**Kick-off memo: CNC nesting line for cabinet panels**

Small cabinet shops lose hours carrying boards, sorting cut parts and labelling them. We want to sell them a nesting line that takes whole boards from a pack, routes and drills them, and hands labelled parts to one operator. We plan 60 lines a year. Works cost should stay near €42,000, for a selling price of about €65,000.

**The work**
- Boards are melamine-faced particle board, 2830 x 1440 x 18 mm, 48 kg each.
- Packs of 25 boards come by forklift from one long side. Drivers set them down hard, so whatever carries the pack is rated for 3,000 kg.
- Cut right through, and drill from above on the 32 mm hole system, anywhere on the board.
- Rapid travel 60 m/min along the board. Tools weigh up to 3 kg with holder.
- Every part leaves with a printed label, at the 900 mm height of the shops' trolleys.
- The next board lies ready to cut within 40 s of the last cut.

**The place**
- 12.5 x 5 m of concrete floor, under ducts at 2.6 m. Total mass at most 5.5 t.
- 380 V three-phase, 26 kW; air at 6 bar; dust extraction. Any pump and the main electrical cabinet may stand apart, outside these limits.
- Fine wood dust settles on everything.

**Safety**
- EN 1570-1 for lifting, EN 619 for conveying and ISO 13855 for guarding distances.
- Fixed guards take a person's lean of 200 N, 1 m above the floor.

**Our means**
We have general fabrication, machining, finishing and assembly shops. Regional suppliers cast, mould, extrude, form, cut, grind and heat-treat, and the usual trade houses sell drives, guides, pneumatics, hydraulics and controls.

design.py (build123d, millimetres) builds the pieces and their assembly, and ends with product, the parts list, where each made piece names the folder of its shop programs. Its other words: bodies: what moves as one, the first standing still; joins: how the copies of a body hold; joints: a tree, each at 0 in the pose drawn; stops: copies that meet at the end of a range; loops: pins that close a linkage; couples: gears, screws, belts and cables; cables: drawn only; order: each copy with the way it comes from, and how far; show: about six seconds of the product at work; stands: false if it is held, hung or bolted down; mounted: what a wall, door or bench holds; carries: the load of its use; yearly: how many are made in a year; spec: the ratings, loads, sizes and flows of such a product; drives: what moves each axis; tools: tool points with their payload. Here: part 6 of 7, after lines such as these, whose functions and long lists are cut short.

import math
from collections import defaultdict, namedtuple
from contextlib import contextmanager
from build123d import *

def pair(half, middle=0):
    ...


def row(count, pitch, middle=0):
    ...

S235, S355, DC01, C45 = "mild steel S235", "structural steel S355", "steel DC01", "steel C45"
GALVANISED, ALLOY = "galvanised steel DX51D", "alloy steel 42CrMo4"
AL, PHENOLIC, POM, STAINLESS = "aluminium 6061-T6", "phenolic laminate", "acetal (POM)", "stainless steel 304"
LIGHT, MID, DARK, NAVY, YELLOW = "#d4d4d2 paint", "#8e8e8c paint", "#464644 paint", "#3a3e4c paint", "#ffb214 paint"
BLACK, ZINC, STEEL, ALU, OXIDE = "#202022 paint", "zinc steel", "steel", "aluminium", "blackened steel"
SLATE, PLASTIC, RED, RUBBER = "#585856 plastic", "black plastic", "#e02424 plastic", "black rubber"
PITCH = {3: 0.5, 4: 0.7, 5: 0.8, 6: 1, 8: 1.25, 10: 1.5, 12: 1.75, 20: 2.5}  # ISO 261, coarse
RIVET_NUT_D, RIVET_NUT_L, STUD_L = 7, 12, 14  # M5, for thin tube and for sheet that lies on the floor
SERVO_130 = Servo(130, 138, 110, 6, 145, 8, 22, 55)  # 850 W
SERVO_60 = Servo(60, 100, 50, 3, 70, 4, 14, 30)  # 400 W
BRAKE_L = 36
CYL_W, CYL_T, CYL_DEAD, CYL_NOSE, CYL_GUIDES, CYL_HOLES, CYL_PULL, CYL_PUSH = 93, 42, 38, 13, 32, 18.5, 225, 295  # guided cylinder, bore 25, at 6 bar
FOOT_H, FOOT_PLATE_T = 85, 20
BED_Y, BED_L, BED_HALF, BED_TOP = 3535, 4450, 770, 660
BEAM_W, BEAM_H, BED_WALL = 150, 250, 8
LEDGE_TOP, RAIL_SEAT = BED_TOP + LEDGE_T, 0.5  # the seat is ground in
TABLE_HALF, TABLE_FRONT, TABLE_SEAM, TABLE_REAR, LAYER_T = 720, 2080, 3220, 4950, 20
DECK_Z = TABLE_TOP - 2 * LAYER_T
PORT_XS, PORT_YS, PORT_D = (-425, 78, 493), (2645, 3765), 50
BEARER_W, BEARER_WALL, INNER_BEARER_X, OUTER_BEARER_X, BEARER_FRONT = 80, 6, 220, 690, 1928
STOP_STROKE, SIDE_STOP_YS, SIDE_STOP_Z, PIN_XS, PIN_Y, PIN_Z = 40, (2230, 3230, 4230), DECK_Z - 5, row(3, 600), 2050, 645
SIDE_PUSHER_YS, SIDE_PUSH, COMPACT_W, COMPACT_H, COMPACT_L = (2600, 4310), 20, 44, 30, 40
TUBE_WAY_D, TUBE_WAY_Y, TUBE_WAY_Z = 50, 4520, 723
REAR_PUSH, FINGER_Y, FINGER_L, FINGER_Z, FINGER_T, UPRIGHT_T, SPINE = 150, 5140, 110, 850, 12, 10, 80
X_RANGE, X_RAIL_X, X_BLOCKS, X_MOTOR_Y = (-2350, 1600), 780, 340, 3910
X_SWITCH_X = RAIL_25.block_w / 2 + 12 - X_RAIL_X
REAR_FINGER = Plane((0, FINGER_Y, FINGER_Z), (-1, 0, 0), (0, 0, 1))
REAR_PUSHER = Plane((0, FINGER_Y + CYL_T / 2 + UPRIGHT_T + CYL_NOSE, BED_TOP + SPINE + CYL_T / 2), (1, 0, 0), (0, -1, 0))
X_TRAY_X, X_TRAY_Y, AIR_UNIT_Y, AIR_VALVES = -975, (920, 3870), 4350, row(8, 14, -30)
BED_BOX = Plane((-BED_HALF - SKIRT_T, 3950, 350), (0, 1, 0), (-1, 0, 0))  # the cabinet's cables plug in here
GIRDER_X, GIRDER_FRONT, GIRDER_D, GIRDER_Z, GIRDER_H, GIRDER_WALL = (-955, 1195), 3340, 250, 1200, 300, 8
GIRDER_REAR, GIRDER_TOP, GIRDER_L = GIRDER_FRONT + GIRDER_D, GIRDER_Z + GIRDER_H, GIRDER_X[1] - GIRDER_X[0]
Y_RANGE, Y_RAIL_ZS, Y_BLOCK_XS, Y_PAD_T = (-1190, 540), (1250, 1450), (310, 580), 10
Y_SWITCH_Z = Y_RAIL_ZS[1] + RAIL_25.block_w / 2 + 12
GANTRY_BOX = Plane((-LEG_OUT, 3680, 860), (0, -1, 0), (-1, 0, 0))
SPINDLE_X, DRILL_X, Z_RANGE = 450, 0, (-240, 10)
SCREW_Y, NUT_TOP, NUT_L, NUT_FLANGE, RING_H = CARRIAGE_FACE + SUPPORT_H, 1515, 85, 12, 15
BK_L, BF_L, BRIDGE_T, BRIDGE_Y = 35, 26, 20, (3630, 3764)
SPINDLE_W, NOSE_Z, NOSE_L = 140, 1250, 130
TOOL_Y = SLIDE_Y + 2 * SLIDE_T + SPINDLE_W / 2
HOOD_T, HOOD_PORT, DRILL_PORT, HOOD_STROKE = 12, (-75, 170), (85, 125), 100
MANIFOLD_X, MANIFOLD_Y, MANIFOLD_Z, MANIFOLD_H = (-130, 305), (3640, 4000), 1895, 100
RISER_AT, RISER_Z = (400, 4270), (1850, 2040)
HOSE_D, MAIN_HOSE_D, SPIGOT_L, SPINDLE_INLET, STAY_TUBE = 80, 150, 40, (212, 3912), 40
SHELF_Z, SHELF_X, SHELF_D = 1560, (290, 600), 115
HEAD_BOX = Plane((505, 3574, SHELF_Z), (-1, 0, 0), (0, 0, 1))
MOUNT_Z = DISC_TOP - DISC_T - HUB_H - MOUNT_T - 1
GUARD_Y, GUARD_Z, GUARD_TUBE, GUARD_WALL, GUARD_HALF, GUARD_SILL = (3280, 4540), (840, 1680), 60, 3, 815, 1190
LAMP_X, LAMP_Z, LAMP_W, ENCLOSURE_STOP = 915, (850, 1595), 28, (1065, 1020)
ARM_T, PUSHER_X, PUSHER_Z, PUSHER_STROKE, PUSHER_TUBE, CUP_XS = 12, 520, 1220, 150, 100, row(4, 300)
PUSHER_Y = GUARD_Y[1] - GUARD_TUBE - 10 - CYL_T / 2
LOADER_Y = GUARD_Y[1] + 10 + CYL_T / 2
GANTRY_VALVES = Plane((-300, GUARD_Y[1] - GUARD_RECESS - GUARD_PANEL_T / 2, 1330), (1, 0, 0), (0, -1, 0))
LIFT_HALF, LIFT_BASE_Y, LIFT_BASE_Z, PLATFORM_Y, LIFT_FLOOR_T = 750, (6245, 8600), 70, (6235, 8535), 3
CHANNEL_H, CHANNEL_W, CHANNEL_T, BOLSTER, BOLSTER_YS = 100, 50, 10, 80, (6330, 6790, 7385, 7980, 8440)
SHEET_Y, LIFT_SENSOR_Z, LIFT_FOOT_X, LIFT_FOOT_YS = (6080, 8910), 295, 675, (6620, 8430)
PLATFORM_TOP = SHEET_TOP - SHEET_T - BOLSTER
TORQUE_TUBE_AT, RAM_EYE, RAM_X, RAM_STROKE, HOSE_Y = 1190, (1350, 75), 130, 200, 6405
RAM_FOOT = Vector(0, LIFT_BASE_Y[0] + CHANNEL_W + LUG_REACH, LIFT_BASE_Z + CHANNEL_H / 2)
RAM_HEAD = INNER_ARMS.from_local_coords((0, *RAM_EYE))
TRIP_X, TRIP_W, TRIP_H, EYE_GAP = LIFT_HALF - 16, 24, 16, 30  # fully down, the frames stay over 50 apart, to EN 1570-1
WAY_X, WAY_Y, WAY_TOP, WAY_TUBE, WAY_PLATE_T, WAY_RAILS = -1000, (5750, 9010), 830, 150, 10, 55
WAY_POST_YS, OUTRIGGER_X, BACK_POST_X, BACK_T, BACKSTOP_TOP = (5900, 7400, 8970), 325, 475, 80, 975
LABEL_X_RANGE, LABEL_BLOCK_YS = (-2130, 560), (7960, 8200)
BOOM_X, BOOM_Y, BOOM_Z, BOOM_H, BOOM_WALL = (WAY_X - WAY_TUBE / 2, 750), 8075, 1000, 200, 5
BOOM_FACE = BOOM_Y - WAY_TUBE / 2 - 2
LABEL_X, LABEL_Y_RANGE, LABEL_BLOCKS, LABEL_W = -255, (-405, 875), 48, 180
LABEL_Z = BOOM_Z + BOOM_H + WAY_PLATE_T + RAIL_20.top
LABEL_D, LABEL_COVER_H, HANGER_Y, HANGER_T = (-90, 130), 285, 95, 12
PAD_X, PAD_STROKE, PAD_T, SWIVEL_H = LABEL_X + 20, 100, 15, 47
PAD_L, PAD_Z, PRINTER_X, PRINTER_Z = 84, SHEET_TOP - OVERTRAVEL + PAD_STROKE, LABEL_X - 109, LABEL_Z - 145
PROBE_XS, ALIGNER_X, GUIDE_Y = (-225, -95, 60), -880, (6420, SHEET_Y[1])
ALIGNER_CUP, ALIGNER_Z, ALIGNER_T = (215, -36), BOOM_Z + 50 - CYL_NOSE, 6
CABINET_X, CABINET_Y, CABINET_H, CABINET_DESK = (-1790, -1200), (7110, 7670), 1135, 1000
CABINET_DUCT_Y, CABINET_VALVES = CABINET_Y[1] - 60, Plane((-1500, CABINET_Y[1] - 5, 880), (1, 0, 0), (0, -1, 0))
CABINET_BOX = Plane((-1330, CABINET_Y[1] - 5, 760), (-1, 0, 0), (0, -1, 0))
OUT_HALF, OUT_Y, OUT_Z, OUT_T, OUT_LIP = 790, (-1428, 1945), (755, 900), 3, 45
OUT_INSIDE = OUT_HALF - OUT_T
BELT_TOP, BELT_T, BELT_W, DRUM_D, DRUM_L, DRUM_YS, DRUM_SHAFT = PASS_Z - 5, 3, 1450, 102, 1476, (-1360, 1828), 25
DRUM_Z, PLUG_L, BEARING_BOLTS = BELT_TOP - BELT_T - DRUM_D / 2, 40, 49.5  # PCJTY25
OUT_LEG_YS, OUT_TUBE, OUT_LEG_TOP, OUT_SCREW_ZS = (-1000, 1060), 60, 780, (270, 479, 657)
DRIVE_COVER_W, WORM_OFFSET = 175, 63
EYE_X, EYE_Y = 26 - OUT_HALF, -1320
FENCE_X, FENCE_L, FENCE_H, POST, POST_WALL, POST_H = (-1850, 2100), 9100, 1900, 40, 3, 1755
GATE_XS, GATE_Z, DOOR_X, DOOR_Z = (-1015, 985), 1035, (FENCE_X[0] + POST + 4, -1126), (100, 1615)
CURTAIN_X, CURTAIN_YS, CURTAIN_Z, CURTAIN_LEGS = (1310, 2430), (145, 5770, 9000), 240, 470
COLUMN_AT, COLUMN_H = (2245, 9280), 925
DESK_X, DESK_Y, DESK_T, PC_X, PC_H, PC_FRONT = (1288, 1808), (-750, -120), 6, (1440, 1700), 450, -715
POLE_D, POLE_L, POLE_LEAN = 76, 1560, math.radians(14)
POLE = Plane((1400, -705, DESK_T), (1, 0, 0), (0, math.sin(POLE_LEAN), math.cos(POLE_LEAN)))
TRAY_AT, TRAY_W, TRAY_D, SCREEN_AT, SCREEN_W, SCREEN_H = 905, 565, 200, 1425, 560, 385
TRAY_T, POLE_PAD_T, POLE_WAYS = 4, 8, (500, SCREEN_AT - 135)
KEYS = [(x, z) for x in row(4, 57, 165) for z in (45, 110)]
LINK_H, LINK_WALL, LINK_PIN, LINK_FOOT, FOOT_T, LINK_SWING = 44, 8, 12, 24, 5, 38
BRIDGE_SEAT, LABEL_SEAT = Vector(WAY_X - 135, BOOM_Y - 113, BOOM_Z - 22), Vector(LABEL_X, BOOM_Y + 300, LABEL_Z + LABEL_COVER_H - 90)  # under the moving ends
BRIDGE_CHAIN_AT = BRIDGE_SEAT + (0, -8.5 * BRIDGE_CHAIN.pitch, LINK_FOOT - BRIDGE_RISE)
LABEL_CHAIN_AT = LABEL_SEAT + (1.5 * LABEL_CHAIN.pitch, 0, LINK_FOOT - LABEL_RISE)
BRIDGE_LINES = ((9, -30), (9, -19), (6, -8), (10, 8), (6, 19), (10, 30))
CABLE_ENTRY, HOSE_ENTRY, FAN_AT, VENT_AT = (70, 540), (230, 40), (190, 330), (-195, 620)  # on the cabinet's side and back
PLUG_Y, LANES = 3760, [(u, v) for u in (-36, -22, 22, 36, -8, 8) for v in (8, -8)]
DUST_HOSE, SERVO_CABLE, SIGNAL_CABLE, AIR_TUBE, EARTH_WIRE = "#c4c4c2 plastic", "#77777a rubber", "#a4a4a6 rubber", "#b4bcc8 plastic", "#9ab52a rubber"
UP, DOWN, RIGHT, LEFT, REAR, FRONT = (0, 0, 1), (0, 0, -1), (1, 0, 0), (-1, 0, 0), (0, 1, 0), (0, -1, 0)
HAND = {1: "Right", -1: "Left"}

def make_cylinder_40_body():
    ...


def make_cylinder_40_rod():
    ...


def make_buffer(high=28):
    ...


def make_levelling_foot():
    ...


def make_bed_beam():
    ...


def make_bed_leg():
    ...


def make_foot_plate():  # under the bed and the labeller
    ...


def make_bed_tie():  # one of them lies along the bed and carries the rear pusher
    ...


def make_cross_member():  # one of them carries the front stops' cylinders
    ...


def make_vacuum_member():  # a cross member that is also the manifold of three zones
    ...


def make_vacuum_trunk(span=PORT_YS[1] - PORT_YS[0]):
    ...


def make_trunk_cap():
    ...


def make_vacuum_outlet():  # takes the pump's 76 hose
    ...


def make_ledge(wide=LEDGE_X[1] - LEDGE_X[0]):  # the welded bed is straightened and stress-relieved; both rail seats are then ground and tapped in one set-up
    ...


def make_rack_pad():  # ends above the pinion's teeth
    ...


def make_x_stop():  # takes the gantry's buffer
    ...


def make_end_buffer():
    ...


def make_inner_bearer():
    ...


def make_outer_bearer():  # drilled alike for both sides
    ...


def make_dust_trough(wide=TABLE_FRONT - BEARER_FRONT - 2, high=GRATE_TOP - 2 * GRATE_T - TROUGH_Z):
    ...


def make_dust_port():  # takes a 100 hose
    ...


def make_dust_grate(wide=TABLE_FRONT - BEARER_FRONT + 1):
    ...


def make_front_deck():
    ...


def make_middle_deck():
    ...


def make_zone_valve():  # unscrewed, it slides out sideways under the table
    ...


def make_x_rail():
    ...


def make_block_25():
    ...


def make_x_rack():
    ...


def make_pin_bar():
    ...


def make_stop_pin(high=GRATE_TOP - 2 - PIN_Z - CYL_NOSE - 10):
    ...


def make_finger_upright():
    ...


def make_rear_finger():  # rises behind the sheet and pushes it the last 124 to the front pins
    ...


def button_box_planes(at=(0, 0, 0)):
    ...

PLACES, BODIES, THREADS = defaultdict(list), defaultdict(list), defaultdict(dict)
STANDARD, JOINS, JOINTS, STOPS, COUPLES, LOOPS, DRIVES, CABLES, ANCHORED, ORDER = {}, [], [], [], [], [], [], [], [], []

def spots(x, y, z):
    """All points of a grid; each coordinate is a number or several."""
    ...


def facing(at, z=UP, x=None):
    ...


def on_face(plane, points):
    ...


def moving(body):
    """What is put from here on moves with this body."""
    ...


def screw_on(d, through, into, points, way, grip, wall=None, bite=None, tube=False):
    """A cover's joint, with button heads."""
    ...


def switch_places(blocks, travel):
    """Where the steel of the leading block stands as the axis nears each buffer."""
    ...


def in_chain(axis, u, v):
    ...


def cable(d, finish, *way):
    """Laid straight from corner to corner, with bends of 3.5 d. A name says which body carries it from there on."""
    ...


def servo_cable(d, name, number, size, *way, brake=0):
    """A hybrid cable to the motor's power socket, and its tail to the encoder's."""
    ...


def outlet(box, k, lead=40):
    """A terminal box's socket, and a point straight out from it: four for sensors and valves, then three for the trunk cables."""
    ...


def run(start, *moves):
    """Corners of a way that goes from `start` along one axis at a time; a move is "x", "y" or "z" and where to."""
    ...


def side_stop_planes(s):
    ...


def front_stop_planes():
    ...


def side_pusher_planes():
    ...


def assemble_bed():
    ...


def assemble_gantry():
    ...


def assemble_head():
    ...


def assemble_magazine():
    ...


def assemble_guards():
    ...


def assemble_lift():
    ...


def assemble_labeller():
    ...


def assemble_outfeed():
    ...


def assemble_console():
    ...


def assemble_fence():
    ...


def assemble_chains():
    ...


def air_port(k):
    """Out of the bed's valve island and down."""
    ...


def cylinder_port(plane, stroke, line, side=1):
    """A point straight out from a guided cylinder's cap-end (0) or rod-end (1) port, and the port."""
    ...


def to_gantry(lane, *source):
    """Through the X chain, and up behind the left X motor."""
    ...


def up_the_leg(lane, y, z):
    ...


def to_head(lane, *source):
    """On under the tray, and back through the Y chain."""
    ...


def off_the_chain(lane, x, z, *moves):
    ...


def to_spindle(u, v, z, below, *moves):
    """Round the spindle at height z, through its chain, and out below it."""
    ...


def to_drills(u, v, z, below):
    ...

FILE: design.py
def assemble_router_cables():
    duct_y, duct_z, beyond = GIRDER_FRONT + GIRDER_D / 2, GIRDER_Z + GIRDER_H / 2, GIRDER_X[1] + 75
    switch = PLACES["Door switch"][0].position
    servo_cable(12, "Servo case", 2, SERVO_130, *to_gantry(7))
    servo_cable(12, "Servo case", 1, SERVO_130, *to_gantry(9), *up_the_leg(9, duct_y, duct_z - 12), *run((beyond - 20, duct_y, duct_z - 12), "z", 731))
    servo_cable(9, "Small servo case", 1, SERVO_60, *to_gantry(11), *up_the_leg(11, duct_y + 14, duct_z), *run((beyond, duct_y + 14, duct_z), "z", MOUNT_Z - 140))
    servo_cable(12, "Servo case", 3, SERVO_130, *to_head(0), *off_the_chain(0, 350, 1702, "y", 3910))
    servo_cable(12, "Brake servo case", 1, SERVO_130, *to_head(1), *off_the_chain(1, 325, 1725, "y", SCREW_Y), brake=BRAKE_L)
    servo_cable(12, "Brake servo case", 2, SERVO_130, *to_head(3), *off_the_chain(3, 335, 1675), *run((125, 3540, 1725), "y", SCREW_Y), brake=BRAKE_L)
    cable(13, SERVO_CABLE, *to_head(4), *off_the_chain(4, 356, 1738, "y", TOOL_Y + 130), *to_spindle(-10, -7, 1738, NOSE_Z + 200, "y", 4060),
          *run((SPINDLE_X + 35, 3980, NOSE_Z + 200), "y", TOOL_Y + 85))
    cable(10, SERVO_CABLE, *to_head(5), *off_the_chain(5, 310, 1745, "y", 3800), *to_drills(10, 0, 1745, 1450))
    cable(8, SIGNAL_CABLE, *to_head(2, *outlet(BED_BOX, 5, 60), (-BED_HALF - 32, PLUG_Y + 38, 130)), *off_the_chain(2, 660, 1700, "y", outlet(HEAD_BOX, 4)[0].Y, "z", SHELF_Z + 30), outlet(HEAD_BOX, 4)[0])
    cable(8, AIR_TUBE, *to_head(6, *air_port(0)), *off_the_chain(6, 394, 1685, "y", 3560, "z", SHELF_Z + 62))

    cable(5, SIGNAL_CABLE, "carriage", *run(outlet(HEAD_BOX, 3)[0], "y", 3488, "x", 380, "y", 3533))  # the head's valves and sensors
    cable(5, SIGNAL_CABLE, "carriage", *run(outlet(HEAD_BOX, 2)[0], "y", 3488, "z", 1756, "x", 362, "y", TOOL_Y + 130), *to_spindle(-10, 9, 1756, NOSE_Z + 170, "x", SPINDLE_X + 35, "y", TOOL_Y + 70))
    for x, z, v, below, onto in ((342, 1766, -7, NOSE_Z + 225, ("x", SPINDLE_X + 91, "y", TOOL_Y + CYL_W / 2)), (355, 1775, 7, NOSE_Z + 235, ("y", 4040, "x", SPINDLE_X + 35, "y", TOOL_Y + 70))):
        cable(6, AIR_TUBE, "carriage", *run((x, 3590, SHELF_Z + 62), "z", z, "y", TOOL_Y + 130), *to_spindle(10, v, z, below, *onto))
    cable(8, AIR_TUBE, "carriage", *run((316, 3590, SHELF_Z + 62), "z", 1762, "y", 3800), *to_drills(-10, 0, 1762, 1420))
    cable(6, AIR_TUBE, "carriage", *run((368, 3590, SHELF_Z + 62), "z", 1784, "x", 350, "y", TOOL_Y + 130),  # the hood's return line
          *to_spindle(24, 0, 1784, NOSE_Z + 150, "y", 4000, "x", SPINDLE_X + 91, "y", TOOL_Y + CYL_W / 2))
    cable(8, SIGNAL_CABLE, "carriage", *run(outlet(HEAD_BOX, 1)[0], "y", 3488, "z", 1775, "x", 329, "y", 3800), *to_drills(-24, 0, 1775, 1390))  # the drills' ten valves
    hood_top, nozzle_top = Vector(SPINDLE_X, TOOL_Y, NOSE_Z + HOOD_STROKE + 57) + HOOD_PORT, Vector(DRILL_X, TOOL_Y, NOSE_Z + 170) + DRILL_PORT
    cable(MAIN_HOSE_D, DUST_HOSE, "carriage", Axis((*SPINDLE_INLET, MANIFOLD_Z - SPIGOT_L - HOOD_T), DOWN), Axis((285, 4020, 1640), (0.5, 0.3, -1)),
          "brush hood", Axis(hood_top, DOWN))  # stretch hoses for the dust
    cable(HOSE_D, DUST_HOSE, "carriage", Axis((*RISER_AT, RISER_Z[0]), DOWN), Axis((180, 4160, 1640), (-1, -0.8, -0.6)), "drill slide", Axis(nozzle_top, DOWN))

    cable(8, SIGNAL_CABLE, *to_gantry(10, *outlet(BED_BOX, 4), (-BED_HALF - 32, PLUG_Y + 58, 140)), *outlet(GANTRY_BOX, 4, 90)[::-1])  # the gantry's
    for k, (dy, dz, moves) in enumerate(((-14, 0, ("z", ENCLOSURE_STOP[1], "x", ENCLOSURE_STOP[0], "y", GUARD_Y[0] + 33)),
                                         (-8, 12, ("z", 1100, "y", GUARD_Y[0] + 48, "x", LAMP_X, "y", GUARD_Y[0] + 14)), (0, 16, ("z", GIRDER_TOP + 40, "y", 3420, "x", 1005)),
                                         (-18, 8, ("z", 1150, "x", switch.X - 50, "z", switch.Z + 12, "y", switch.Y - 100, "x", switch.X - 30)))):
        cable(5, SIGNAL_CABLE, "gantry", *run(outlet(GANTRY_BOX, k)[0], "z", 980 - 8 * k, "x", -1004, "y", duct_y + dy, "z", duct_z + dz, "x", beyond - 45, *moves))
    for k, x in enumerate(switch_places(Y_BLOCK_XS, Y_RANGE)):  # the carriage's limit switches
        way = run(outlet(GANTRY_BOX, 6)[0], "y", 3800, "x", -1015, "z", duct_z - 20, *(("y", duct_y, "x", beyond - 55) if k else ()), "y", GIRDER_REAR + 19, "z", Y_SWITCH_Z)
        cable(4, SIGNAL_CABLE, "gantry", *way, (x + (18 if k else -18), GIRDER_REAR + 19, Y_SWITCH_Z))
    # Pusher, loader and cups each have a valve on the rear guard.
    valves, valve = GANTRY_VALVES.origin, lambda k: GANTRY_VALVES.from_local_coords((row(7, 13)[k], 0, 62))
    cable(12, AIR_TUBE, *to_gantry(8, *air_port(1)), *run((-900, PUSHER_Y - 70, 860), "z", 1250, "x", valves.X - 110, "y", valves.Y - 11, "z", valves.Z, "x", valves.X - 60))
    cable(6, SIGNAL_CABLE, "gantry", *run(outlet(GANTRY_BOX, 5)[0], "y", PUSHER_Y, "z", 1480, "x", valves.X + 100, "y", valves.Y - 11, "z", valves.Z, "x", valves.X + 60))
    for line in (0, 1):
        for s in HAND:
            lead, port = cylinder_port(facing((s * PUSHER_X, PUSHER_Y, PUSHER_Z), DOWN, RIGHT), PUSHER_STROKE, line, -s)
            cable(6, AIR_TUBE, "gantry", *run(valve(0), "y", PUSHER_Y - 65, "z", 1430, "x", lead.X, "y", lead.Y), lead, port)
            lead, port = cylinder_port(facing((s * PUSHER_X, LOADER_Y, PUSHER_Z), DOWN, LEFT), PUSHER_STROKE, line, s)
            cable(6, AIR_TUBE, "gantry", *run(valve(2), "y", PUSHER_Y - 80, "z", 1500, "x", -900, "y", lead.Y, "x", lead.X), lead, port)
    stems = PUSHER_Z - CYL_NOSE + 17
    cable(8, AIR_TUBE, "gantry", *run(valve(4), "y", PUSHER_Y - 80, "z", 1522, "x", -900, "y", LOADER_Y, "x", 0), Axis((0, LOADER_Y, 1470), DOWN),
          "loader", Axis((0, LOADER_Y, stems + 30), DOWN))  # its end is coiled, to the cups' ejectors
    for x in CUP_XS[2:]:
        cable(6, AIR_TUBE, "loader", *run((-x, LOADER_Y, stems), "z", stems + 30, "x", x, "z", stems))


def earth(host, at, way, *moves, wall=None):
    """A screw of its own on bare metal, with a wire to the cabinet's earth bar; the ring lug is not drawn"""
    moving("frame")
    screw_on(5, [], host, [at], way, 0, wall, 10)
    cable(4, EARTH_WIRE, "frame", *run(Vector(at) + Vector(way) * 2.2 - (0, 0, 4.5), *moves, "z", 0))


def assemble_bed_cables():
    cable(10, SIGNAL_CABLE, "frame", *run(outlet(BED_BOX, 6)[0], "y", PLUG_Y + 15, "z", 0))
    cable(5, SIGNAL_CABLE, "frame", *run(outlet(BED_BOX, 3)[0], "z", 240, "x", -BED_HALF - 16, "y", AIR_UNIT_Y + 125, "z", 330, "y", AIR_UNIT_Y + 88))
    cable(14, AIR_TUBE, "frame", *run((-BED_HALF - 28, AIR_UNIT_Y - 80, 350), "y", AIR_UNIT_Y - 140, "z", 0))
    earth("Bed leg-5", (BEAM_W - BED_HALF, BED_Y + 65, 125), RIGHT, wall=BED_WALL)
    earth("Outfeed foot plate-3", (-670, OUT_LEG_YS[1] + 35, FOOT_H - FOOT_PLATE_T / 2), REAR)
    for x, y, z in spots(PORT_XS, PORT_YS, BED_TOP + 100):
        cable(5, SIGNAL_CABLE, "frame", *run(outlet(BED_BOX, 3)[0], "z", 125, "x", x, "y", y + 135, "z", z, "y", y + 95))
    cable(5, SIGNAL_CABLE, "frame", *run(outlet(BED_BOX, 2)[0], "z", 135, "x", 590, "y", TABLE_REAR + 55, "z", DECK_Z + 18, "x", OUTER_BEARER_X - 16))
    for y, e in zip(switch_places(pair(X_BLOCKS / 2, X_MOTOR_Y), X_RANGE), (-1, 1)):  # the gantry's limit switches
        cable(4, SIGNAL_CABLE, "frame", *run(outlet(BED_BOX, 2)[0], "z", 135, "x", -595, "y", y - 250 * e, "z", LEDGE_TOP + 9, "y", y + 75 * e, "x", X_SWITCH_X, "y", y + 18 * e))
    feed = lambda k, *moves: [air_port(k)[0], *run(air_port(k)[1], *moves)]
    for line in (0, 1):  # a twin tube to every cylinder, parted there for its two ports
        ports = [(2, cylinder_port(plane, STOP_STROKE, line, -1 if x < 0 else 1)) for x, plane in zip(PIN_XS, front_stop_planes())]
        for k, (lead, port) in ports:
            cable(6, AIR_TUBE, "frame", *feed(k, "x", lead.X, "y", lead.Y), lead, port)
        lead, port = cylinder_port(REAR_PUSHER, REAR_PUSH, line)
        cable(6, AIR_TUBE, "frame", *feed(6, "x", lead.X, "y", lead.Y), lead, port)
        lead, port = cylinder_port(REAR_FINGER, STOP_STROKE, line)
        cable(6, AIR_TUBE, "frame", *feed(7, "x", lead.X, "y", FINGER_Y - 100), Axis((lead.X, FINGER_Y - 100, 300), UP), "rear pusher", lead - (0, 0, 100), lead, port)
        for s in HAND:
            x, under = s * (OUTER_BEARER_X + BEARER_W / 2 + 6), SIDE_STOP_Z - CYL_DEAD - STOP_STROKE - 18
            for plane in side_stop_planes(s):
                lead, port = (Vector(x, at.Y, at.Z) for at in cylinder_port(plane, STOP_STROKE, line, s))
                cable(6, AIR_TUBE, "frame", *feed(4 + s, "x", s * 560, "y", TUBE_WAY_Y, "z", under, "x", x, "y", lead.Y), lead, port)
        for plane in side_pusher_planes():
            lead, port = on_face(plane, spots((-COMPACT_W / 2 - 70, -COMPACT_W / 2), 0, -8 if line else 8 - COMPACT_L))
            way = feed(4, "x", 530, "y", TUBE_WAY_Y, "z", 715, "x", OUTER_BEARER_X + BEARER_W / 2 + 14, "y", lead.Y + 60, "z", 790, "x", 783)
            cable(4, AIR_TUBE, "frame", *way, "right stops", (783, lead.Y, lead.Z), lead, port)
    for s in HAND:
        cable(5, SIGNAL_CABLE, "frame", *run(outlet(BED_BOX, 1)[0], "z", 130, "x", -540, "y", 1200, "z", 505, "y", -1250, "x", s * (OUT_INSIDE - 28), "z", OUT_Z[1] - 17, "y", OUT_Y[0] + 32))
    cable(4, SIGNAL_CABLE, "frame", *run(outlet(BED_BOX, 0)[0], "z", 140, "x", -555, "y", 1200, "z", 495, "y", EYE_Y + 42, "x", EYE_X, "z", OUT_Z[1] + 12, "y", EYE_Y + 18))
    cable(9, SERVO_CABLE, "frame", *run((X_TRAY_X + 40, PLUG_Y + 35, 53), "z", 120, "x", 580, "y", 1200, "z", 505, "y", DRUM_YS[0] + WORM_OFFSET, "x", OUT_HALF + 85, "z", DRUM_Z - 300))

def assemble_labeller_cables():
    middle, way_y, window_z = sum(CABINET_X) / 2, CABINET_Y[0] + 455, LABEL_SEAT.Z + LINK_FOOT
    sources = [[(middle - 200, way_y, 770)], [(middle - 120, way_y, 770)], outlet(CABINET_BOX, 0)[:1], run(CABINET_VALVES.from_local_coords((-13, 0, 62)), "y", way_y),
               outlet(CABINET_BOX, 2)[:1], run(CABINET_VALVES.from_local_coords((26, 0, 62)), "y", way_y)]

    def to_bridge(k):
        """Out of the cabinet, through the bridge's chain, and up in front of it."""
        u, z = BRIDGE_LINES[k][1], CABLE_ENTRY[1] + row(6, 18)[k]
        way = run(sources[k][-1], "z", z + 60, "y", CABINET_Y[0] + CABLE_ENTRY[0], "z", z, "x", BRIDGE_SEAT.X - u, "y", BRIDGE_CHAIN_AT.Y - 70, "z", BRIDGE_CHAIN_AT.Z)
        return ["frame", *sources[k][:-1], *way, *in_chain("label bridge", u, 0), *run(BRIDGE_SEAT + (-u, -110, LINK_FOOT), "z", 1075 + 12 * k)]

    def round_the_hood(k, *moves):
        return [*to_bridge(k), *run((WAY_X - 150, BOOM_FACE - 30, 1075 + 12 * k), *moves)]

    def to_carriage(k, u):
        """Under the tray to its far end, back through the carriage's chain, and toward the cover's window."""
        way = round_the_hood(k, "y", BOOM_Y + 225, "x", WAY_X - 40, "z", BOOM_Z, "y", LABEL_SEAT.Y - u, "x", LABEL_CHAIN_AT.X + 90)
        return [*way, LABEL_CHAIN_AT + (90, -u, 30), LABEL_CHAIN_AT + (10, -u, 0), *in_chain("label carriage", u, 0),
                *run(LABEL_SEAT + (110 - u, -u, LINK_FOOT), "y", BOOM_Y + 195 + u, "x", LABEL_X - u)]

    servo_cable(9, "Small servo case", 2, SERVO_60, *round_the_hood(0, "y", LABEL_BLOCK_YS[1], "x", WAY_X - 78))
    servo_cable(9, "Small servo case", 3, SERVO_60, *to_carriage(1, -8), (LABEL_X + 8, BOOM_Y + 90, window_z))
    pad_y, cylinder_top = BOOM_Y + HANGER_Y + HANGER_T + CYL_T / 2, PAD_Z + PAD_T + SWIVEL_H + CYL_NOSE + CYL_DEAD + PAD_STROKE
    for k, finish, u, x, z in ((2, SIGNAL_CABLE, 20, PRINTER_X, PRINTER_Z + 65), (3, AIR_TUBE, 8, PAD_X + 15, cylinder_top)):
        cable(BRIDGE_LINES[k][0], finish, *to_carriage(k, u), *run((LABEL_X - u, BOOM_Y + 95, window_z), "z", LABEL_Z + 45), (x, BOOM_Y + 143, LABEL_Z + 25), (x, BOOM_Y + 143, z))
    branch = lambda *moves: run((PAD_X + 15, BOOM_Y + 143, cylinder_top + 15), "x", PAD_X + 85, *moves)  # the bundle's other tubes
    cable(4, AIR_TUBE, "label carriage", *branch("z", cylinder_top - 118, "x", PAD_X + CYL_W / 2))
    for body, x, z in (("label press", 20, PAD_Z + PAD_T + 25), ("label turn", PAD_L / 2, PAD_Z + PAD_T / 2)):  # the swivel's air and the pad's vacuum
        cable(4, AIR_TUBE, "label carriage", *branch("z", PAD_Z + 110), body, Axis((PAD_X + x, pad_y, z), LEFT))
    top = BOOM_Z + BOOM_H + 12  # probes, air jet and aligner
    for k, finish, y, xs in ((4, SIGNAL_CABLE, BOOM_FACE - 35, PROBE_XS[::2]), (5, AIR_TUBE, BOOM_FACE - 28, (ALIGNER_X, PROBE_XS[1]))):
        way = to_bridge(k)
        cable(BRIDGE_LINES[k][0], finish, *way[:-1], *run((*way[-1][:2], top), "y", y, "x", xs[1], "z", top - 19))
        cable(4, finish, "label bridge", *run((xs[0], y, top), "z", top - (24 if finish == AIR_TUBE else 19)))
    cup = Vector(ALIGNER_X, BOOM_FACE - CYL_T / 2, ALIGNER_Z + 18) + ALIGNER_CUP
    cable(4, AIR_TUBE, "label bridge", *run((ALIGNER_X + 75, BOOM_FACE - 28, top), "z", ALIGNER_Z + 33, "x", ALIGNER_X + CYL_W / 2))
    cable(4, AIR_TUBE, "label bridge", Axis((cup.X - 60, BOOM_FACE - 28, top), RIGHT), Axis((cup.X + 70, cup.Y, top - 70), DOWN), "aligner", Axis(cup, DOWN))
    under, rear = PLATFORM_TOP - CHANNEL_H - 4, PLATFORM_Y[1] + 4  # the lift's sensor, and its eight contact edges in series
    cable(6, SIGNAL_CABLE, "frame", *run(outlet(CABINET_BOX, 3)[0], "z", HOSE_ENTRY[1], "x", CABINET_X[1] - 50, "y", CABINET_Y[0] + HOSE_ENTRY[0] + 36, "x", 420, "y", LIFT_BASE_Y[1] + 20, "z", 235, "y", LIFT_BASE_Y[1] - 44, "x", 450, "z", LIFT_SENSOR_Z - 18))
    cable(4, SIGNAL_CABLE, "frame", Axis((420, LIFT_BASE_Y[1] - 10, 235), LEFT), "platform", Axis((-300, rear + 20, under), LEFT),
          *run((-330, rear, under), "x", -LIFT_HALF - 2, "y", PLATFORM_Y[0] - 2, "x", -630, "z", under + 42))
    for s in HAND:
        cable(4, SIGNAL_CABLE, "platform", *run((-330, rear, under), "x", s * (LIFT_HALF + 2), "y", 8310, "z", under + 42))
        cable(4, SIGNAL_CABLE, "platform", *run((s * (LIFT_HALF - 16), rear, under), "y", PLATFORM_Y[1]))
    cable(4, SIGNAL_CABLE, "platform", *run((-630, rear, under), "z", under + 42))
    for y, s in zip(PLATFORM_Y, (-1, 1)):
        cable(4, SIGNAL_CABLE, "platform", *run((-680, y + 3 * s, under), "y", y - s * (CHANNEL_W - TRIP_W) / 2))

    duct = lambda x: (x, CABINET_DUCT_Y, 0)  # inside the cabinet, up from the floor duct
    for x in (middle - 200, middle - 120):
        cable(7, SERVO_CABLE, "frame", *run(duct(x), "z", 770))
    cable(10, SERVO_CABLE, "frame", *run(duct(middle), "z", 400, "y", CABINET_Y[0] + 315))
    cable(8, AIR_TUBE, "frame", *run(duct(middle - 44), "z", CABINET_VALVES.origin.Z - 45))
    cable(10, SIGNAL_CABLE, "frame", *run(duct(middle + 30), "z", 620, "x", CABINET_X[1] - 12, "y", outlet(CABINET_BOX, 6)[0].Y, "z", CABINET_BOX.origin.Z), outlet(CABINET_BOX, 6)[0])
    cable(5, SIGNAL_CABLE, "frame", *run(outlet(CABINET_BOX, 1)[0], "z", 640, "x", middle + 75, "y", CABINET_Y[1] - 16, "z", CABINET_VALVES.origin.Z, "x", CABINET_VALVES.origin.X + 60))
    cable(4, SIGNAL_CABLE, "frame", *run(duct(middle - 80), "z", 1060, "y", way_y, "x", CABINET_X[1] - 40))
    earth("Cabinet chassis-1", (middle - 160, CABINET_Y[1] - 5, 260), FRONT, "z", 200, "y", CABINET_DUCT_Y, wall=3)
    earth("Cabinet hood-1", (middle + 60, CABINET_Y[1], CABINET_H - 17), REAR, wall=2)
    cable(4, SIGNAL_CABLE, "frame", *run(duct(middle + 42), "z", FAN_AT[1], "y", CABINET_Y[1] - 25, "x", middle + FAN_AT[0] - 62))
    earth("Lift foot bar-2", (-400, LIFT_FOOT_YS[1] + 70, LIFT_BASE_Z - LIFT_FLOOR_T - FOOT_PLATE_T / 2), REAR)
    earth("Foot plate-8", (WAY_X - BEAM_W / 2, WAY_POST_YS[1], FOOT_H - FOOT_PLATE_T / 2), LEFT)
    for s in HAND:  # hydraulic hoses
        valve = facing(RAM_FOOT + (s * (RAM_X - 20), 0, 0), RAM_HEAD - RAM_FOOT, LEFT).from_local_coords((0, 62, 100))
        cable(14, RUBBER, "frame", *run((middle + 148, CABINET_Y[0] + 230 + 12 * s, 258), "x", CABINET_X[1] - 70, "z", HOSE_ENTRY[1], "x", 12 * s, "y", HOSE_Y), HAND[s].lower() + " barrel", (12 * s, valve.Y, valve.Z), valve)


def assemble_guard_cables():
    """These go down into the floor duct that leads to the main cabinet."""
    cable(5, SIGNAL_CABLE, "frame", *run((GATE_XS[0], POST + 6, 420), "z", 0))
    for y, s in ((CURTAIN_YS[0], 1), (CURTAIN_YS[1], 1), (CURTAIN_YS[1], -1), (CURTAIN_YS[2], -1)):
        cable(5, "#ffb214 rubber", "frame", *run((sum(CURTAIN_X) / 2 - CURTAIN_LEGS, y + 29 * s, CURTAIN_Z + 16), "z", 6))
    for plane in button_box_planes((*COLUMN_AT, COLUMN_H)):
        y = COLUMN_AT[1] + (plane.origin.Y - COLUMN_AT[1]) / 14
        cable(3, SIGNAL_CABLE, "frame", *on_face(plane, spots(0, 0, (-38, -55))), *run((COLUMN_AT[0], y, COLUMN_H + 14), "z", 40, "x", COLUMN_AT[0] - 115, "z", 0))
    on_pole = lambda *way: on_face(POLE, run(*way))
    inlet, face = Vector(PC_X[0] + 50, PC_FRONT + 170, DESK_T + PC_H + 40), -POLE_D / 2 - POLE_PAD_T
    cable(6, SIGNAL_CABLE, "frame", *on_pole((150, face - 8, SCREEN_AT - 100), "z", SCREEN_AT - 135, "y", 0, "x", 0, "z", 500, "x", 70), *run(inlet + (0, 5, 0), "z", 330, "y", DESK_Y[1] - 384))
    for z in (KEYS[0][1], KEYS[1][1]):
        cable(4, SIGNAL_CABLE, "frame", *on_pole((KEYS[-1][0], face + 38 - TRAY_T, TRAY_AT + z), "y", face + 60, "x", 62 - z / 10, "z", 560), *run(inlet + (z / 12 - 3, -4, 0), "z", 300, "y", DESK_Y[1] - 384))
    for x, z in KEYS[:-2]:
        cable(3, SIGNAL_CABLE, "frame", *on_pole((x, face + 38 - TRAY_T, TRAY_AT + z), "y", face + 60))
    cable(9, SIGNAL_CABLE, "frame", *run((PC_X[0] + 70, DESK_Y[1] - 2, 110), "y", DESK_Y[1] + 65, "z", 0))
    earth("Computer box-1", (PC_X[0] + 120, DESK_Y[1] - 4, 35), REAR, "z", 15, "y", DESK_Y[1] + 65, wall=2)


assemble_bed()
assemble_gantry()
assemble_head()
assemble_magazine()
assemble_guards()
assemble_lift()
assemble_labeller()
assemble_outfeed()
assemble_console()
assemble_fence()
assemble_chains()
assemble_router_cables()
assemble_bed_cables()
assemble_labeller_cables()
assemble_guard_cables()

def copies(name, piece):
    return [place * piece for place in PLACES[name]]


def thread(male, d, start, end, pitch=None):
    return {"male": male, "d": d, "pitch": pitch or PITCH[d], "from": [0, 0, start], "to": [0, 0, end]}


def made(name, material, finish, **more):
    return name, {"folder": name.lower().replace(" ", "_"), "material": material, "finish": finish, **more}


def bought(name, what, finish, grams, *threads, **more):
    threads = [*threads, *THREADS[name].values()]
    return name, {"bought": what, "finish": finish, "grams": grams, **({"threads": threads} if threads else {}), **more}


PIECES = dict([
    made("Bed beam", S235, LIGHT),
    made("Bed leg", S235, LIGHT),
    made("Foot plate", S235, LIGHT),
    made("Bed tie", S235, LIGHT),
    made("Cross member", S235, LIGHT),
    made("Vacuum member", S235, LIGHT),
    made("Vacuum trunk", S235, LIGHT),
    made("Trunk cap", S235, LIGHT),
    made("Vacuum outlet", S235, LIGHT),
    made("Ledge", S235, LIGHT),
    made("Rack pad", S235, LIGHT),
    made("X stop", S235, LIGHT),
    bought("End buffer", "polyurethane stop buffer 45 x 50 on a stud M10, 150 J", RUBBER, 125, thread(True, 10, 0, -20)),
    made("Outer bearer", S235, LIGHT),
    made("Inner bearer", S235, LIGHT),
    made("Dust trough", DC01, LIGHT),
    made("Dust port", STAINLESS, STEEL),
    bought("Levelling foot", "bolt-down levelling foot M20, 70 base, 30 kN", ZINC, 580, thread(True, 20, 25, FOOT_H)),
    bought("X rail", "profile rail guide size 25, rail cut to length, two blocks with double wipers", STEEL, 13900),
    bought("Block 25", "profile rail guide size 25, rail cut to length, two blocks with double wipers", STEEL, 510),
    bought("Buffer", "polyurethane stop buffer 30 x 28 with steel sleeve", RUBBER, 35),
    bought("X rack", "helical rack and pinion set, module 2, 30 teeth, hardened and ground", STEEL, 16000),
    bought("Cylinder 40 body", "guided air cylinder, bore 25, stroke 40, 6 bar", ALU, 750),
    bought("Cylinder 40 rod", "guided air cylinder, bore 25, stroke 40, 6 bar", STEEL, 450),
    made("Pin bar", S235, ZINC),
    made("Stop pin", STAINLESS, STEEL),
    made("Finger upright", S235, ZINC),
    made("Rear finger", AL, ALU),
    made("Dust grate", STAINLESS, STEEL),
    bought("Zone valve", "vacuum zone valve DN50 with O-ring flange and foam face seal, solenoid 24 V 5 W", ALU, 1500),
    made("Front deck", PHENOLIC, SLATE),
    made("Middle deck", PHENOLIC, SLATE),
    made("Rear deck", PHENOLIC, SLATE),
    made("Front left field", PHENOLIC, SLATE),
    made("Rear left field", PHENOLIC, SLATE),
    made("Front middle field", PHENOLIC, SLATE),
    made("Rear middle field", PHENOLIC, SLATE),
    made("Front right field", PHENOLIC, SLATE),
    made("Rear right field", PHENOLIC, SLATE),
    bought("Table plug", "flush rubber plug for a 12 hole", "#585856 rubber", 1, material="rubber"),
    made("Roller angle", S235, LIGHT),
    bought("Roller axle", "conveyor roller 40 x 1290 with ball bearings, axle tapped M8", STEEL, 1500),
    bought("Roller tube", "conveyor roller 40 x 1290 with ball bearings, axle tapped M8", ZINC, 2000),
    bought("Tool probe", "tool length probe 55 high, overtravel 6, 24 V 10 mA", STEEL, 300),
    made("Bed skirt", DC01, LIGHT),
    made("Connector skirt", DC01, LIGHT),
    made("Bed end panel", DC01, LIGHT),
    bought("Terminal box", "die-cast terminal box 160 x 110 x 60 with keyed circular sockets", MID, 650),
    made("Sensor board", "FR4", "green"),
    made("Terminal lid", DC01, LIGHT),
    bought("Air unit", "air filter-regulator R1/2 with valve island, 24 V 12 W", ALU, 1900),
    made("Leg plate", S235, LIGHT),
    made("Leg shoe", S235, LIGHT),
    made("Leg front web", S235, LIGHT),
    made("Leg rear web", S235, LIGHT),
    made("Leg side", S235, LIGHT),
    made("Leg cap", S235, LIGHT),
    made("Motor plate", AL, ALU),
    bought("Reducer case", "planetary reducer size 120, 10:1, 110 N m", ALU, 4300),
    bought("Reducer output", "planetary reducer size 120, 10:1, 110 N m", STEEL, 1700),
    bought("Reducer input", "planetary reducer size 120, 10:1, 110 N m", STEEL, 600),
    bought("Servo case", "AC servo motor 850 W 5.4 N m, 130 flange, 17-bit absolute encoder", BLACK, 4100),
    bought("Servo rotor", "AC servo motor 850 W 5.4 N m, 130 flange, 17-bit absolute encoder", STEEL, 1400),
    bought("Pinion", "helical rack and pinion set, module 2, 30 teeth, hardened and ground", OXIDE, 750),
    made("Girder", S235, LIGHT),
    made("Girder rib", S235, LIGHT),
    made("Girder pad", S235, LIGHT),
    made("Lower rail pad", S235, LIGHT),
    made("Upper rail pad", S235, LIGHT),
    made("Datum strip", S235, LIGHT),
    made("Y stop", S235, LIGHT),
    bought("Y rail", "profile rail guide size 25, rail cut to length, two blocks with double wipers", STEEL, 6450),
    bought("Y rack", "helical rack and pinion set, module 2, 30 teeth, hardened and ground", STEEL, 7000),
    made("Y chain tray", DC01, LIGHT),
    bought("Lubricator", "central lubricator 1 l with metering valves, 24 V 20 W", "white plastic", 1600),
    made("Carriage plate", AL, MID),
    made("Y striker", S235, ZINC),
    made("Rail riser", AL, ALU),
    bought("Z rail", "profile rail guide size 20, rail cut to length, two blocks with double wipers", STEEL, 1150),
    bought("Block 20", "profile rail guide size 20, rail cut to length, two blocks with double wipers", STEEL, 300),
    bought("Ball screw", "ball screw SFU2510 with nut, ends machined for BK20 and BF20", STEEL, 1600, thread(True, 20, BK_L, BK_L + 16, 1)),
    bought("Ball nut", "ball screw SFU2510 with nut, ends machined for BK20 and BF20", STEEL, 600),
    made("Nut housing", AL, ALU),
    bought("Buffer ring", "polyurethane buffer ring 44 x 29 x 15", RUBBER, 15),
    bought("Fixed support", "screw support BK20 with a pair of angular-contact bearings", OXIDE, 900),
    bought("Fixed support rings", "screw support BK20 with a pair of angular-contact bearings", STEEL, 150),
    bought("Floating support", "screw support BF20 with a deep-groove ball bearing", OXIDE, 650),
    bought("Floating support ring", "screw support BF20 with a deep-groove ball bearing", STEEL, 90),
    bought("Screw locknut", "precision locknut M20 x 1", OXIDE, 50, thread(False, 20, 0, 11, 1)),
    bought("Screw coupling", "clamping disc coupling 55 x 66, bores 17 and 22, 25 N m", ALU, 380),
    made("Motor bridge", AL, ALU),
    made("Manifold post", AL, ALU),
    bought("Brake servo case", "AC servo motor 850 W 5.4 N m, 130 flange, 17-bit absolute encoder, 24 V spring brake", BLACK, 5900),
    bought("Brake servo rotor", "AC servo motor 850 W 5.4 N m, 130 flange, 17-bit absolute encoder, 24 V spring brake", STEEL, 1600),
    made("Slide plate", AL, ALU),
    bought("Spindle body", "air-cooled ATC spindle motor 9.5 kW 380 V 24000 rpm, ISO 30, with drawbar, release piston and sensors", ALU, 22000),
    bought("Spindle shaft", "air-cooled ATC spindle motor 9.5 kW 380 V 24000 rpm, ISO 30, with drawbar, release piston and sensors", STEEL, 6000),
    bought("Drawbar collet", "air-cooled ATC spindle motor 9.5 kW 380 V 24000 rpm, ISO 30, with drawbar, release piston and sensors", STEEL, 12, flexible=True),
    made("Adapter plate", AL, ALU),
    bought("Cylinder 100 body", "guided air cylinder, bore 25, stroke 100, 6 bar, with lock valve", ALU, 1200),
    bought("Cylinder 100 rod", "guided air cylinder, bore 25, stroke 100, 6 bar, with lock valve", STEEL, 700),
    made("Hood plate", AL, ALU),
    made("Hood spigot", STAINLESS, STEEL),
    bought("Hood brush", "flexible strip brush, nylon, 105 long bristles", PLASTIC, 250),
    made("Drill hood", DC01, ZINC),
    bought("Drill brush", "flexible strip brush 850 long, nylon, 105 long bristles", PLASTIC, 220),
    bought("Tool holder", "preset tool: ISO 30 holder with pull stud, ER32 collet and 12 mm carbide cutter", STEEL, 650),
    bought("Drill block", "ten-spindle drill block with gearbox, ten pistons with 24 V valves, and 1.7 kW 380 V motor", ALU, 24000),
    bought("Drill rotor", "ten-spindle drill block with gearbox, ten pistons with 24 V valves, and 1.7 kW 380 V motor", STEEL, 3500),
    bought("Right-hand gear", "ten-spindle drill block with gearbox, ten pistons with 24 V valves, and 1.7 kW 380 V motor", STEEL, 200),
    bought("Left-hand gear", "ten-spindle drill block with gearbox, ten pistons with 24 V valves, and 1.7 kW 380 V motor", STEEL, 200),
    bought("Drill quill", "ten-spindle drill block with gearbox, ten pistons with 24 V valves, and 1.7 kW 380 V motor", STEEL, 200),
    made("Drill nozzle", AL, ALU),
    made("Spindle chain arm", DC01, LIGHT),
    made("Drill chain arm", DC01, LIGHT),
    made("Head shelf", DC01, MID),
    bought("Valve island", "valve island, 14 solenoid valves and a vacuum ejector, 24 V 14 W", "#4a4a4c plastic", 1100),
    made("Head front", DC01, "#5c5c5c paint"),
    made("Head side", DC01, LIGHT),
    made("Head band", DC01, LIGHT),
    made("Manifold floor", DC01, LIGHT),
    made("Manifold wall", DC01, LIGHT),
    made("Manifold top", DC01, LIGHT),
    made("Main dust port", S235, LIGHT),
    bought("Short elbow", "pressed steel duct bend 125, 60 degrees", LIGHT, 650, material=DC01),
    made("Window pane", "acrylic", "#77787a plastic"),
    made("Riser bracket", DC01, LIGHT),
    bought("Dust riser", "pressed steel duct reducer 125 to 80, with a straight end", LIGHT, 550, material=DC01),
    bought("Long elbow", "pressed steel duct bend 125, 90 degrees, with a straight end", LIGHT, 1350, material=DC01),
    made("Chain outrigger", DC01, LIGHT),
    made("Outrigger stay", S235, LIGHT),
    made("Chain bracket", DC01, "white paint"),
    made("Magazine foot", S235, LIGHT),
    made("Magazine gusset", S235, LIGHT),
    made("Magazine mount", S235, LIGHT),
    bought("Magazine reducer case", "planetary reducer size 60, 35:1, 44 N m", ALU, 750),
    bought("Magazine reducer output", "planetary reducer size 60, 35:1, 44 N m", STEEL, 220),
    bought("Magazine reducer input", "planetary reducer size 60, 35:1, 44 N m", STEEL, 120),
    bought("Small servo case", "AC servo motor 400 W 1.3 N m, 60 flange, 17-bit absolute encoder", BLACK, 950),
    bought("Small servo rotor", "AC servo motor 400 W 1.3 N m, 60 flange, 17-bit absolute encoder", STEEL, 300),
    made("Magazine hub", C45, OXIDE),
    made("Magazine disc", AL, ALU),
    made("Tool fork", POM, "white plastic"),
    made("Guard post", S235, LIGHT),
    made("Guard sill", S235, LIGHT),
    made("Guard rail", S235, LIGHT),
    made("Guard panel", DC01, LIGHT),
    made("Post cap", DC01, LIGHT),
    made("Sill sleeve", S235, ZINC),
    made("Guard arm", S235, LIGHT),
    made("Cylinder plate", S235, MID),
    bought("Cylinder 150 body", "guided air cylinder, bore 25, stroke 150, 6 bar, with lock valve", ALU, 1600),
    bought("Cylinder 150 rod", "guided air cylinder, bore 25, stroke 150, 6 bar, with lock valve", STEEL, 900),
    made("Pusher duct", AL, ALU),
    made("Pusher arm", AL, ALU),
    made("Pusher spigot", STAINLESS, STEEL),
    bought("Duct plug", "ribbed rubber tube plug 100 x 100", RUBBER, 200, material="rubber"),
    made("Pusher blade", POM, "#2f9e6a plastic"),
    bought("Rivet nut", "flush steel rivet nut M5, knurled", ZINC, 2, thread(False, 5, -4, -RIVET_NUT_L)),
    made("Loader bar", AL, ALU),
    bought("Suction cup", "suction cup 80 on a sprung stem M12, with ejector", RUBBER, 260, thread(True, 12, 0, 32)),
    made("Enclosure shell", DC01, LIGHT),
    made("Enclosure rim", DC01, LIGHT),
    made("Hatch stop", DC01, LIGHT),
    made("Enclosure skirt", DC01, DARK),
    bought("Status lamp", "LED status bar 745 long, 24 V 8 W", "#55565a plastic", 350),
    made("Button collar", AL, ALU),
    bought("Stop button", "emergency stop button 22 mm, 2 NC contacts, 24 V 3 A", RED, 70, thread(True, 22, 0, -16, 1)),
    bought("Button nut", "ring nut M22 x 1 for push buttons", PLASTIC, 3, thread(False, 22, 0, -6, 1)),
    bought("Door switch", "guard switch with holding magnet, two channels, 24 V 0.3 A", RED, 400),
    made("Tapped lug", S235, LIGHT),
    made("Hatch", DC01, LIGHT),
    made("Hatch pane", "PC", "#d2d2d1 plastic"),
    bought("Hinge leaf", "die-cast butt hinge 50 x 48, grey", LIGHT, 40),
    bought("Hinge flap", "die-cast butt hinge 50 x 48, grey", LIGHT, 30),
    bought("Stay tube", "gas spring 150 N, 6/15, with eyes and shoulder screws", BLACK, 190),
    bought("Stay rod", "gas spring 150 N, 6/15, with eyes and shoulder screws", "chrome", 60),
    bought("Stay screw", "gas spring 150 N, 6/15, with eyes and shoulder screws", ZINC, 9, thread(True, 6, 0, -9)),
    made("Side stop bar", AL, ALU),
    bought("Compact cylinder body", "compact air cylinder, bore 20, stroke 20, 6 bar", ALU, 110),
    bought("Compact cylinder rod", "compact air cylinder, bore 20, stroke 20, 6 bar", STEEL, 30),
    made("Base channel", S355, LIGHT),
    made("Base end", S355, LIGHT),
    made("Channel cap", S235, LIGHT),
    made("Lift floor", S235, MID),
    made("Base lug", S355, LIGHT),
    made("Pivot lug", S355, LIGHT),
    made("Lifting eye", S235, LIGHT),
    made("Eye packer", S235, LIGHT),
    made("Short post", S235, LIGHT),
    made("Service prop", S235, LIGHT),
    made("Lift foot bar", S355, LIGHT),
    bought("Optical sensor", "photoelectric sensor 18 x 18 x 36, settable range, PNP, 24 V 20 mA", "#c8c8c8 plastic", 40),
    bought("Limit switch", "inductive limit switch 18 x 18 x 36, side face, range 5, PNP normally closed, 24 V 10 mA", PLASTIC, 45),
    made("Inner arm", S355, LIGHT),
    made("Torque tube", S355, LIGHT),
    made("Ram lug", S355, LIGHT),
    bought("Pivot bush", "graphite-plugged cast bronze bush 30 x 36 x 50", "bronze", 115),
    made("Outer arm", S355, LIGHT),
    made("Arm tie", S355, LIGHT),
    bought("Thrust washer", "bronze thrust ring 30.5 x 60 x 29.5", "bronze", 540),
    made("Centre pin", ALLOY, OXIDE),
    made("Pivot pin", ALLOY, OXIDE),
    bought("Lift barrel", "hydraulic cylinder 80/50, stroke 200, 200 bar, with lock valve", BLACK, 13500),
    bought("Lift ram", "hydraulic cylinder 80/50, stroke 200, 200 bar, with lock valve", "chrome", 8200),
    made("Platform channel", S355, LIGHT),
    made("Platform end", S235, LIGHT),
    made("Bolster", S235, LIGHT),
    made("Bolster cap", S235, LIGHT),
    bought("Safety edge", "safety contact edge 1900 long on its rail, 24 V", ALU, 700),
    bought("End safety edge", "safety contact edge 1300 long on its rail, 24 V", ALU, 480),
    bought("Trip frame", "safety contact edge 24 x 16 on its rail, joined by corner connectors into a frame 1492 x 2274, 24 V", PLASTIC, 3200),
    bought("Track roller", "mast roller bearing 30 x 79.4 x 29", STEEL, 880),
    made("Outer stud", ALLOY, OXIDE),
    made("Inner stud", ALLOY, OXIDE),
    made("Way beam", S235, LIGHT),
    made("Way plate", S235, LIGHT),
    made("Back beam", S235, LIGHT),
    made("Back beam cap", S235, LIGHT),
    made("Way post", S235, LIGHT),
    made("Back tie", S235, LIGHT),
    made("Post gusset", S235, LIGHT),
    made("Side guide", S235, LIGHT),
    made("Label chain tray", DC01, LIGHT),
    made("Bridge chain tray", DC01, LIGHT),
    made("Backstop", S235, LIGHT),
    bought("Bridge rail", "profile rail guide size 20, rail cut to length, two blocks with double wipers", STEEL, 6600),
    bought("Bridge rack", "helical rack and pinion set, module 1.5, 20 teeth, hardened and ground", STEEL, 5500),
    made("Saddle", S235, LIGHT),
    made("Boom column", S235, LIGHT),
    made("Saddle rib", S235, LIGHT),
    made("Boom", S235, LIGHT),
    made("Boom cap", S235, LIGHT),
    made("Boom plate", S235, LIGHT),
    bought("Small reducer case", "planetary reducer size 60, 5:1, 40 N m", ALU, 600),
    bought("Small reducer output", "planetary reducer size 60, 5:1, 40 N m", STEEL, 220),
    bought("Small reducer input", "planetary reducer size 60, 5:1, 40 N m", STEEL, 120),
    bought("Small pinion", "helical rack and pinion set, module 1.5, 20 teeth, hardened and ground", OXIDE, 120),
    made("Bridge chain bracket", DC01, MID),
    bought("Label rail", "profile rail guide size 20, rail cut to length, two blocks with double wipers", STEEL, 3200),
    bought("Label rack", "helical rack and pinion set, module 1.5, 20 teeth, hardened and ground", STEEL, 2750),
    made("Boom cover", DC01, LIGHT),
    made("End hood", DC01, LIGHT),
    made("Probe bracket", DC01, STEEL),
    bought("Height probe", "stack height probe with sprung plunger, 24 V 10 mA", "#77777a paint", 420, thread(True, 12, 0, 16)),
    bought("Air jet", "blow-off nozzle on a stem M12", "chrome", 260, thread(True, 12, 0, 16)),
    made("Aligner shoe", STAINLESS, STEEL),
    bought("Aligner cup", "flat high-grip suction cup 100 on a stem M12", RUBBER, 120, thread(True, 12, 0, 24), material="rubber"),
    made("Label plate", AL, ALU),
    made("Hanger plate", AL, ALU),
    bought("Print engine", "thermal label print engine 4 inch with roll and peel edge, 24 V 100 W", MID, 4500),
    bought("Swivel body", "pneumatic vane actuator, 90 degrees, 1.2 N m at 6 bar", ALU, 260),
    bought("Swivel shaft", "pneumatic vane actuator, 90 degrees, 1.2 N m at 6 bar", STEEL, 90),
    made("Label pad", AL, ALU),
    made("Label cover", DC01, LIGHT),
    made("Label cover side", DC01, LIGHT),
    made("Label chain bracket", DC01, LIGHT),
    made("Cabinet chassis", DC01, ZINC),
    bought("Power pack", "hydraulic power pack 2.2 kW 380 V, 200 bar, 6 l/min, with tank, relief and lowering valves", MID, 38000),
    bought("Servo driver", "servo driver 400 W, 220 V 2.8 A, 8.4 A peak, with safe torque off", "#303236 plastic", 1000),
    made("Cabinet hood", DC01, LIGHT),
    made("Cabinet side", DC01, LIGHT),
    made("Cabinet switch side", DC01, LIGHT),
    made("Switch plate", DC01, MID),
    bought("Cable entry", "split cable entry frame with six clamping grommets, IP54", PLASTIC, 90),
    bought("Filter fan", "filter fan for a 125 cut-out, IP54, 24 V 5 W", "#c8c8c8 plastic", 450),
    bought("Push button", "push button 22 mm, 24 V 3 A", PLASTIC, 35, thread(True, 22, 0, -16, 1)),
    bought("Panel sheet", "melamine-faced particle board 2830 x 1440 x 18", "#62615e plastic", 48000, prop=True),
    made("Outfeed leg", S235, LIGHT),
    made("Outfeed stringer", S235, LIGHT),
    made("Outfeed tie", S235, LIGHT),
    made("Outfeed foot plate", S235, LIGHT),
    made("Slider pan", DC01, LIGHT),
    made("Pan rib", S235, LIGHT),
    made("Jack lug", S235, LIGHT),
    made("Drum shell", S235, ZINC),
    bought("Drum lagging", "crowned rubber lagging sleeve 102 x 89 x 1476, 70 Shore A", RUBBER, 3300, material="rubber"),
    made("Drum plug", S235, ZINC),
    made("Drive stub", S355, ZINC),
    made("Drum stub", S355, ZINC),
    bought("Bearing flange", "two-bolt flange bearing unit PCJTY25, holes for M10 at 99", LIGHT, 430),
    bought("Bearing insert", "two-bolt flange bearing unit PCJTY25, holes for M10 at 99", STEEL, 170),
    bought("Belt", "endless PVC conveyor belt 1450 wide, 3 thick", "#5d5b58 rubber", 35000, material="rubber"),
    made("Outfeed panel", DC01, DARK),
    made("Right outfeed side", DC01, LIGHT),
    made("Outfeed apron", DC01, LIGHT),
    made("Left outfeed side", DC01, LIGHT),
    bought("Drive key", "parallel key DIN 6885 A 8 x 7 x 60", STEEL, 25),
    bought("Belt gearmotor", "worm-geared motor 0.75 kW 380 V, 30:1, hollow shaft 25", "#4a6a92 paint", 15000),
    bought("Gearmotor hub", "worm-geared motor 0.75 kW 380 V, 30:1, hollow shaft 25", STEEL, 1700),
    made("Drive cover", DC01, LIGHT),
    made("Drive cover tab", DC01, LIGHT),
    made("Drive cover face", DC01, LIGHT),
    made("Prow panel", DC01, DARK),
    made("Prow liner", DC01, LIGHT),
    made("Prow angle", S235, LIGHT),
    made("Prow lip", S235, LIGHT),
    made("Crumb tray", DC01, BLACK),
    made("Nip guard", DC01, BLACK),
    made("Stop housing", DC01, LIGHT),
    bought("Grommet", "rubber snap grommet, 16 hole, 3 panel, 12 bore", RUBBER, 1, material="rubber"),
    made("Outfeed hood", DC01, "#e9e9e7 paint"),
    made("Hood bracket", DC01, LIGHT),
    bought("Outfeed brush", "strip brush 1450 long, nylon, on an aluminium back", PLASTIC, 600),
    made("Console plate", S235, LIGHT),
    made("Console pole", S235, LIGHT),
    made("Pole gusset", S235, LIGHT),
    made("Tray pad", S235, LIGHT),
    made("Screen arm", S235, LIGHT),
    made("Computer box", DC01, LIGHT),
    made("Computer box side", DC01, LIGHT),
    bought("Pole plug", "ribbed rubber tube plug 76", "#d4d4d2 rubber", 90, material="rubber"),
    bought("Computer", "industrial computer, 220 V 250 W", "#303236 paint", 7000),
    made("Drive flap", DC01, LIGHT),
    made("Drive flap cheek", DC01, LIGHT),
    made("Keyboard tray", S355, NAVY),
    bought("Screen case", "monitor 24 inch, VESA 100, 220 V 30 W", "#e6e6e6 plastic", 3400),
    bought("Screen panel", "monitor 24 inch, VESA 100, 220 V 30 W", "#565656 plastic", 800),
    made("Corner post", S235, YELLOW),
    made("Fence cap", DC01, YELLOW),
    made("Fence post", S235, YELLOW),
    bought("Side mesh", "welded wire mesh panel 1086 x 1620, wire 4", YELLOW, 3900, material=S235),
    made("Side end rail", DC01, YELLOW),
    made("Side top rail", DC01, YELLOW),
    made("Post plate", S235, YELLOW),
    made("Post sole", S235, YELLOW),
    made("Mesh strip", S235, YELLOW),
    made("Rail tab", S235, YELLOW),
    made("Post shoe", DC01, YELLOW),
    bought("Rear end mesh", "welded wire mesh panel 884 x 1620, wire 4", YELLOW, 3100, material=S235),
    bought("Rear mesh", "welded wire mesh panel 979 x 1620, wire 4", YELLOW, 3500, material=S235),
    made("Rear top rail", DC01, YELLOW),
    made("Gate post", S235, YELLOW),
    made("Gate bar", S235, YELLOW),
    made("Front top rail", DC01, YELLOW),
    bought("Gate mesh", "welded wire mesh panel 1960 x 645, wire 4", YELLOW, 2900, material=S235),
    bought("Front mesh", "welded wire mesh panel 1055 x 1620, wire 4", YELLOW, 3800, material=S235),
    made("Door stile", S235, YELLOW),
    made("Door rail", S235, YELLOW),
    bought("Door mesh", "welded wire mesh panel 600 x 1435, wire 4", YELLOW, 1800, material=S235),
    made("Low rail plate", S235, YELLOW),
    made("Low rail leg", S235, YELLOW),
    made("Low rail", S235, YELLOW),
    made("Low rail cap", S235, YELLOW),
    bought("Light curtain", "safety light curtain bar 1060 long, type 4, 24 V 0.2 A", "#f08a12 plastic", 450),
    made("Column plate", S235, YELLOW),
    made("Button column", S235, YELLOW),
    made("Button box floor", DC01, YELLOW),
    made("Button box", DC01, YELLOW),
    made("Button box end", DC01, YELLOW),
    bought("Lift button", "hold-to-run push button 22 mm, amber, 24 V 3 A", "#f08a12 plastic", 35, thread(True, 22, 0, -16, 1)),
    made("X chain bracket", DC01, LIGHT),
    made("X chain tray", GALVANISED, ZINC),
    bought("Plug frame", "heavy-duty connector frame with nine keyed motor inserts, 500 V 40 A", MID, 900),
    bought("X chain fixed end", "covered energy chain 120 x 44, pitch 125, 27 links", PLASTIC, 160),
    bought("X chain divided link", "covered energy chain 120 x 44, pitch 125, 27 links", PLASTIC, 172),
    bought("X chain link", "covered energy chain 120 x 44, pitch 125, 27 links", PLASTIC, 170),
    bought("X chain moving end", "covered energy chain 120 x 44, pitch 125, 27 links", PLASTIC, 160),
    bought("Y chain fixed end", "covered energy chain 120 x 44, pitch 90, 21 links", PLASTIC, 120),
    bought("Y chain divided link", "covered energy chain 120 x 44, pitch 90, 21 links", PLASTIC, 132),
    bought("Y chain link", "covered energy chain 120 x 44, pitch 90, 21 links", PLASTIC, 130),
    bought("Y chain moving end", "covered energy chain 120 x 44, pitch 90, 21 links", PLASTIC, 120),
    bought("Z chain fixed end", "covered energy chain 90 x 44, pitch 96", PLASTIC, 110),
    bought("Z chain divided link", "covered energy chain 90 x 44, pitch 96", PLASTIC, 117),
    bought("Z chain link", "covered energy chain 90 x 44, pitch 96", PLASTIC, 115),
    bought("Z chain moving end", "covered energy chain 90 x 44, pitch 96", PLASTIC, 110),
    made("Chain guard", DC01, LIGHT),
    *[(name, {"bought": norm}) for name, (norm, _, _) in STANDARD.items()],
])

if __name__ == "__main__":
    assembly = Compound(children=[
        *copies("Bed beam", make_bed_beam()),  # Bed beam
        *copies("Bed leg", make_bed_leg()),  # Bed leg
        *copies("Foot plate", make_foot_plate()),  # Foot plate
        *copies("Bed tie", make_bed_tie()),  # Bed tie
        *copies("Cross member", make_cross_member()),  # Cross member
        *copies("Vacuum member", make_vacuum_member()),  # Vacuum member
        *copies("Vacuum trunk", make_vacuum_trunk()),  # Vacuum trunk
        *copies("Trunk cap", make_trunk_cap()),  # Trunk cap
        *copies("Vacuum outlet", make_vacuum_outlet()),  # Vacuum outlet
        *copies("Ledge", make_ledge()),  # Ledge
        *copies("Rack pad", make_rack_pad()),  # Rack pad
        *copies("X stop", make_x_stop()),  # X stop
        *copies("End buffer", make_end_buffer()),  # End buffer
        *copies("Outer bearer", make_outer_bearer()),  # Outer bearer
        *copies("Inner bearer", make_inner_bearer()),  # Inner bearer
        *copies("Dust trough", make_dust_trough()),  # Dust trough
        *copies("Dust port", make_dust_port()),  # Dust port
        *copies("Levelling foot", make_levelling_foot()),  # Levelling foot
        *copies("X rail", make_x_rail()),  # X rail
        *copies("Block 25", make_block_25()),  # Block 25
        *copies("Buffer", make_buffer()),  # Buffer
        *copies("X rack", make_x_rack()),  # X rack
        *copies("Cylinder 40 body", make_cylinder_40_body()),  # Cylinder 40 body
        *copies("Cylinder 40 rod", make_cylinder_40_rod()),  # Cylinder 40 rod
        *copies("Pin bar", make_pin_bar()),  # Pin bar
        *copies("Stop pin", make_stop_pin()),  # Stop pin
        *copies("Finger upright", make_finger_upright()),  # Finger upright
        *copies("Rear finger", make_rear_finger()),  # Rear finger
        *copies("Dust grate", make_dust_grate()),  # Dust grate
        *copies("Zone valve", make_zone_valve()),  # Zone valve
        *copies("Front deck", make_front_deck()),  # Front deck
        *copies("Middle deck", make_middle_deck()),  # Middle deck
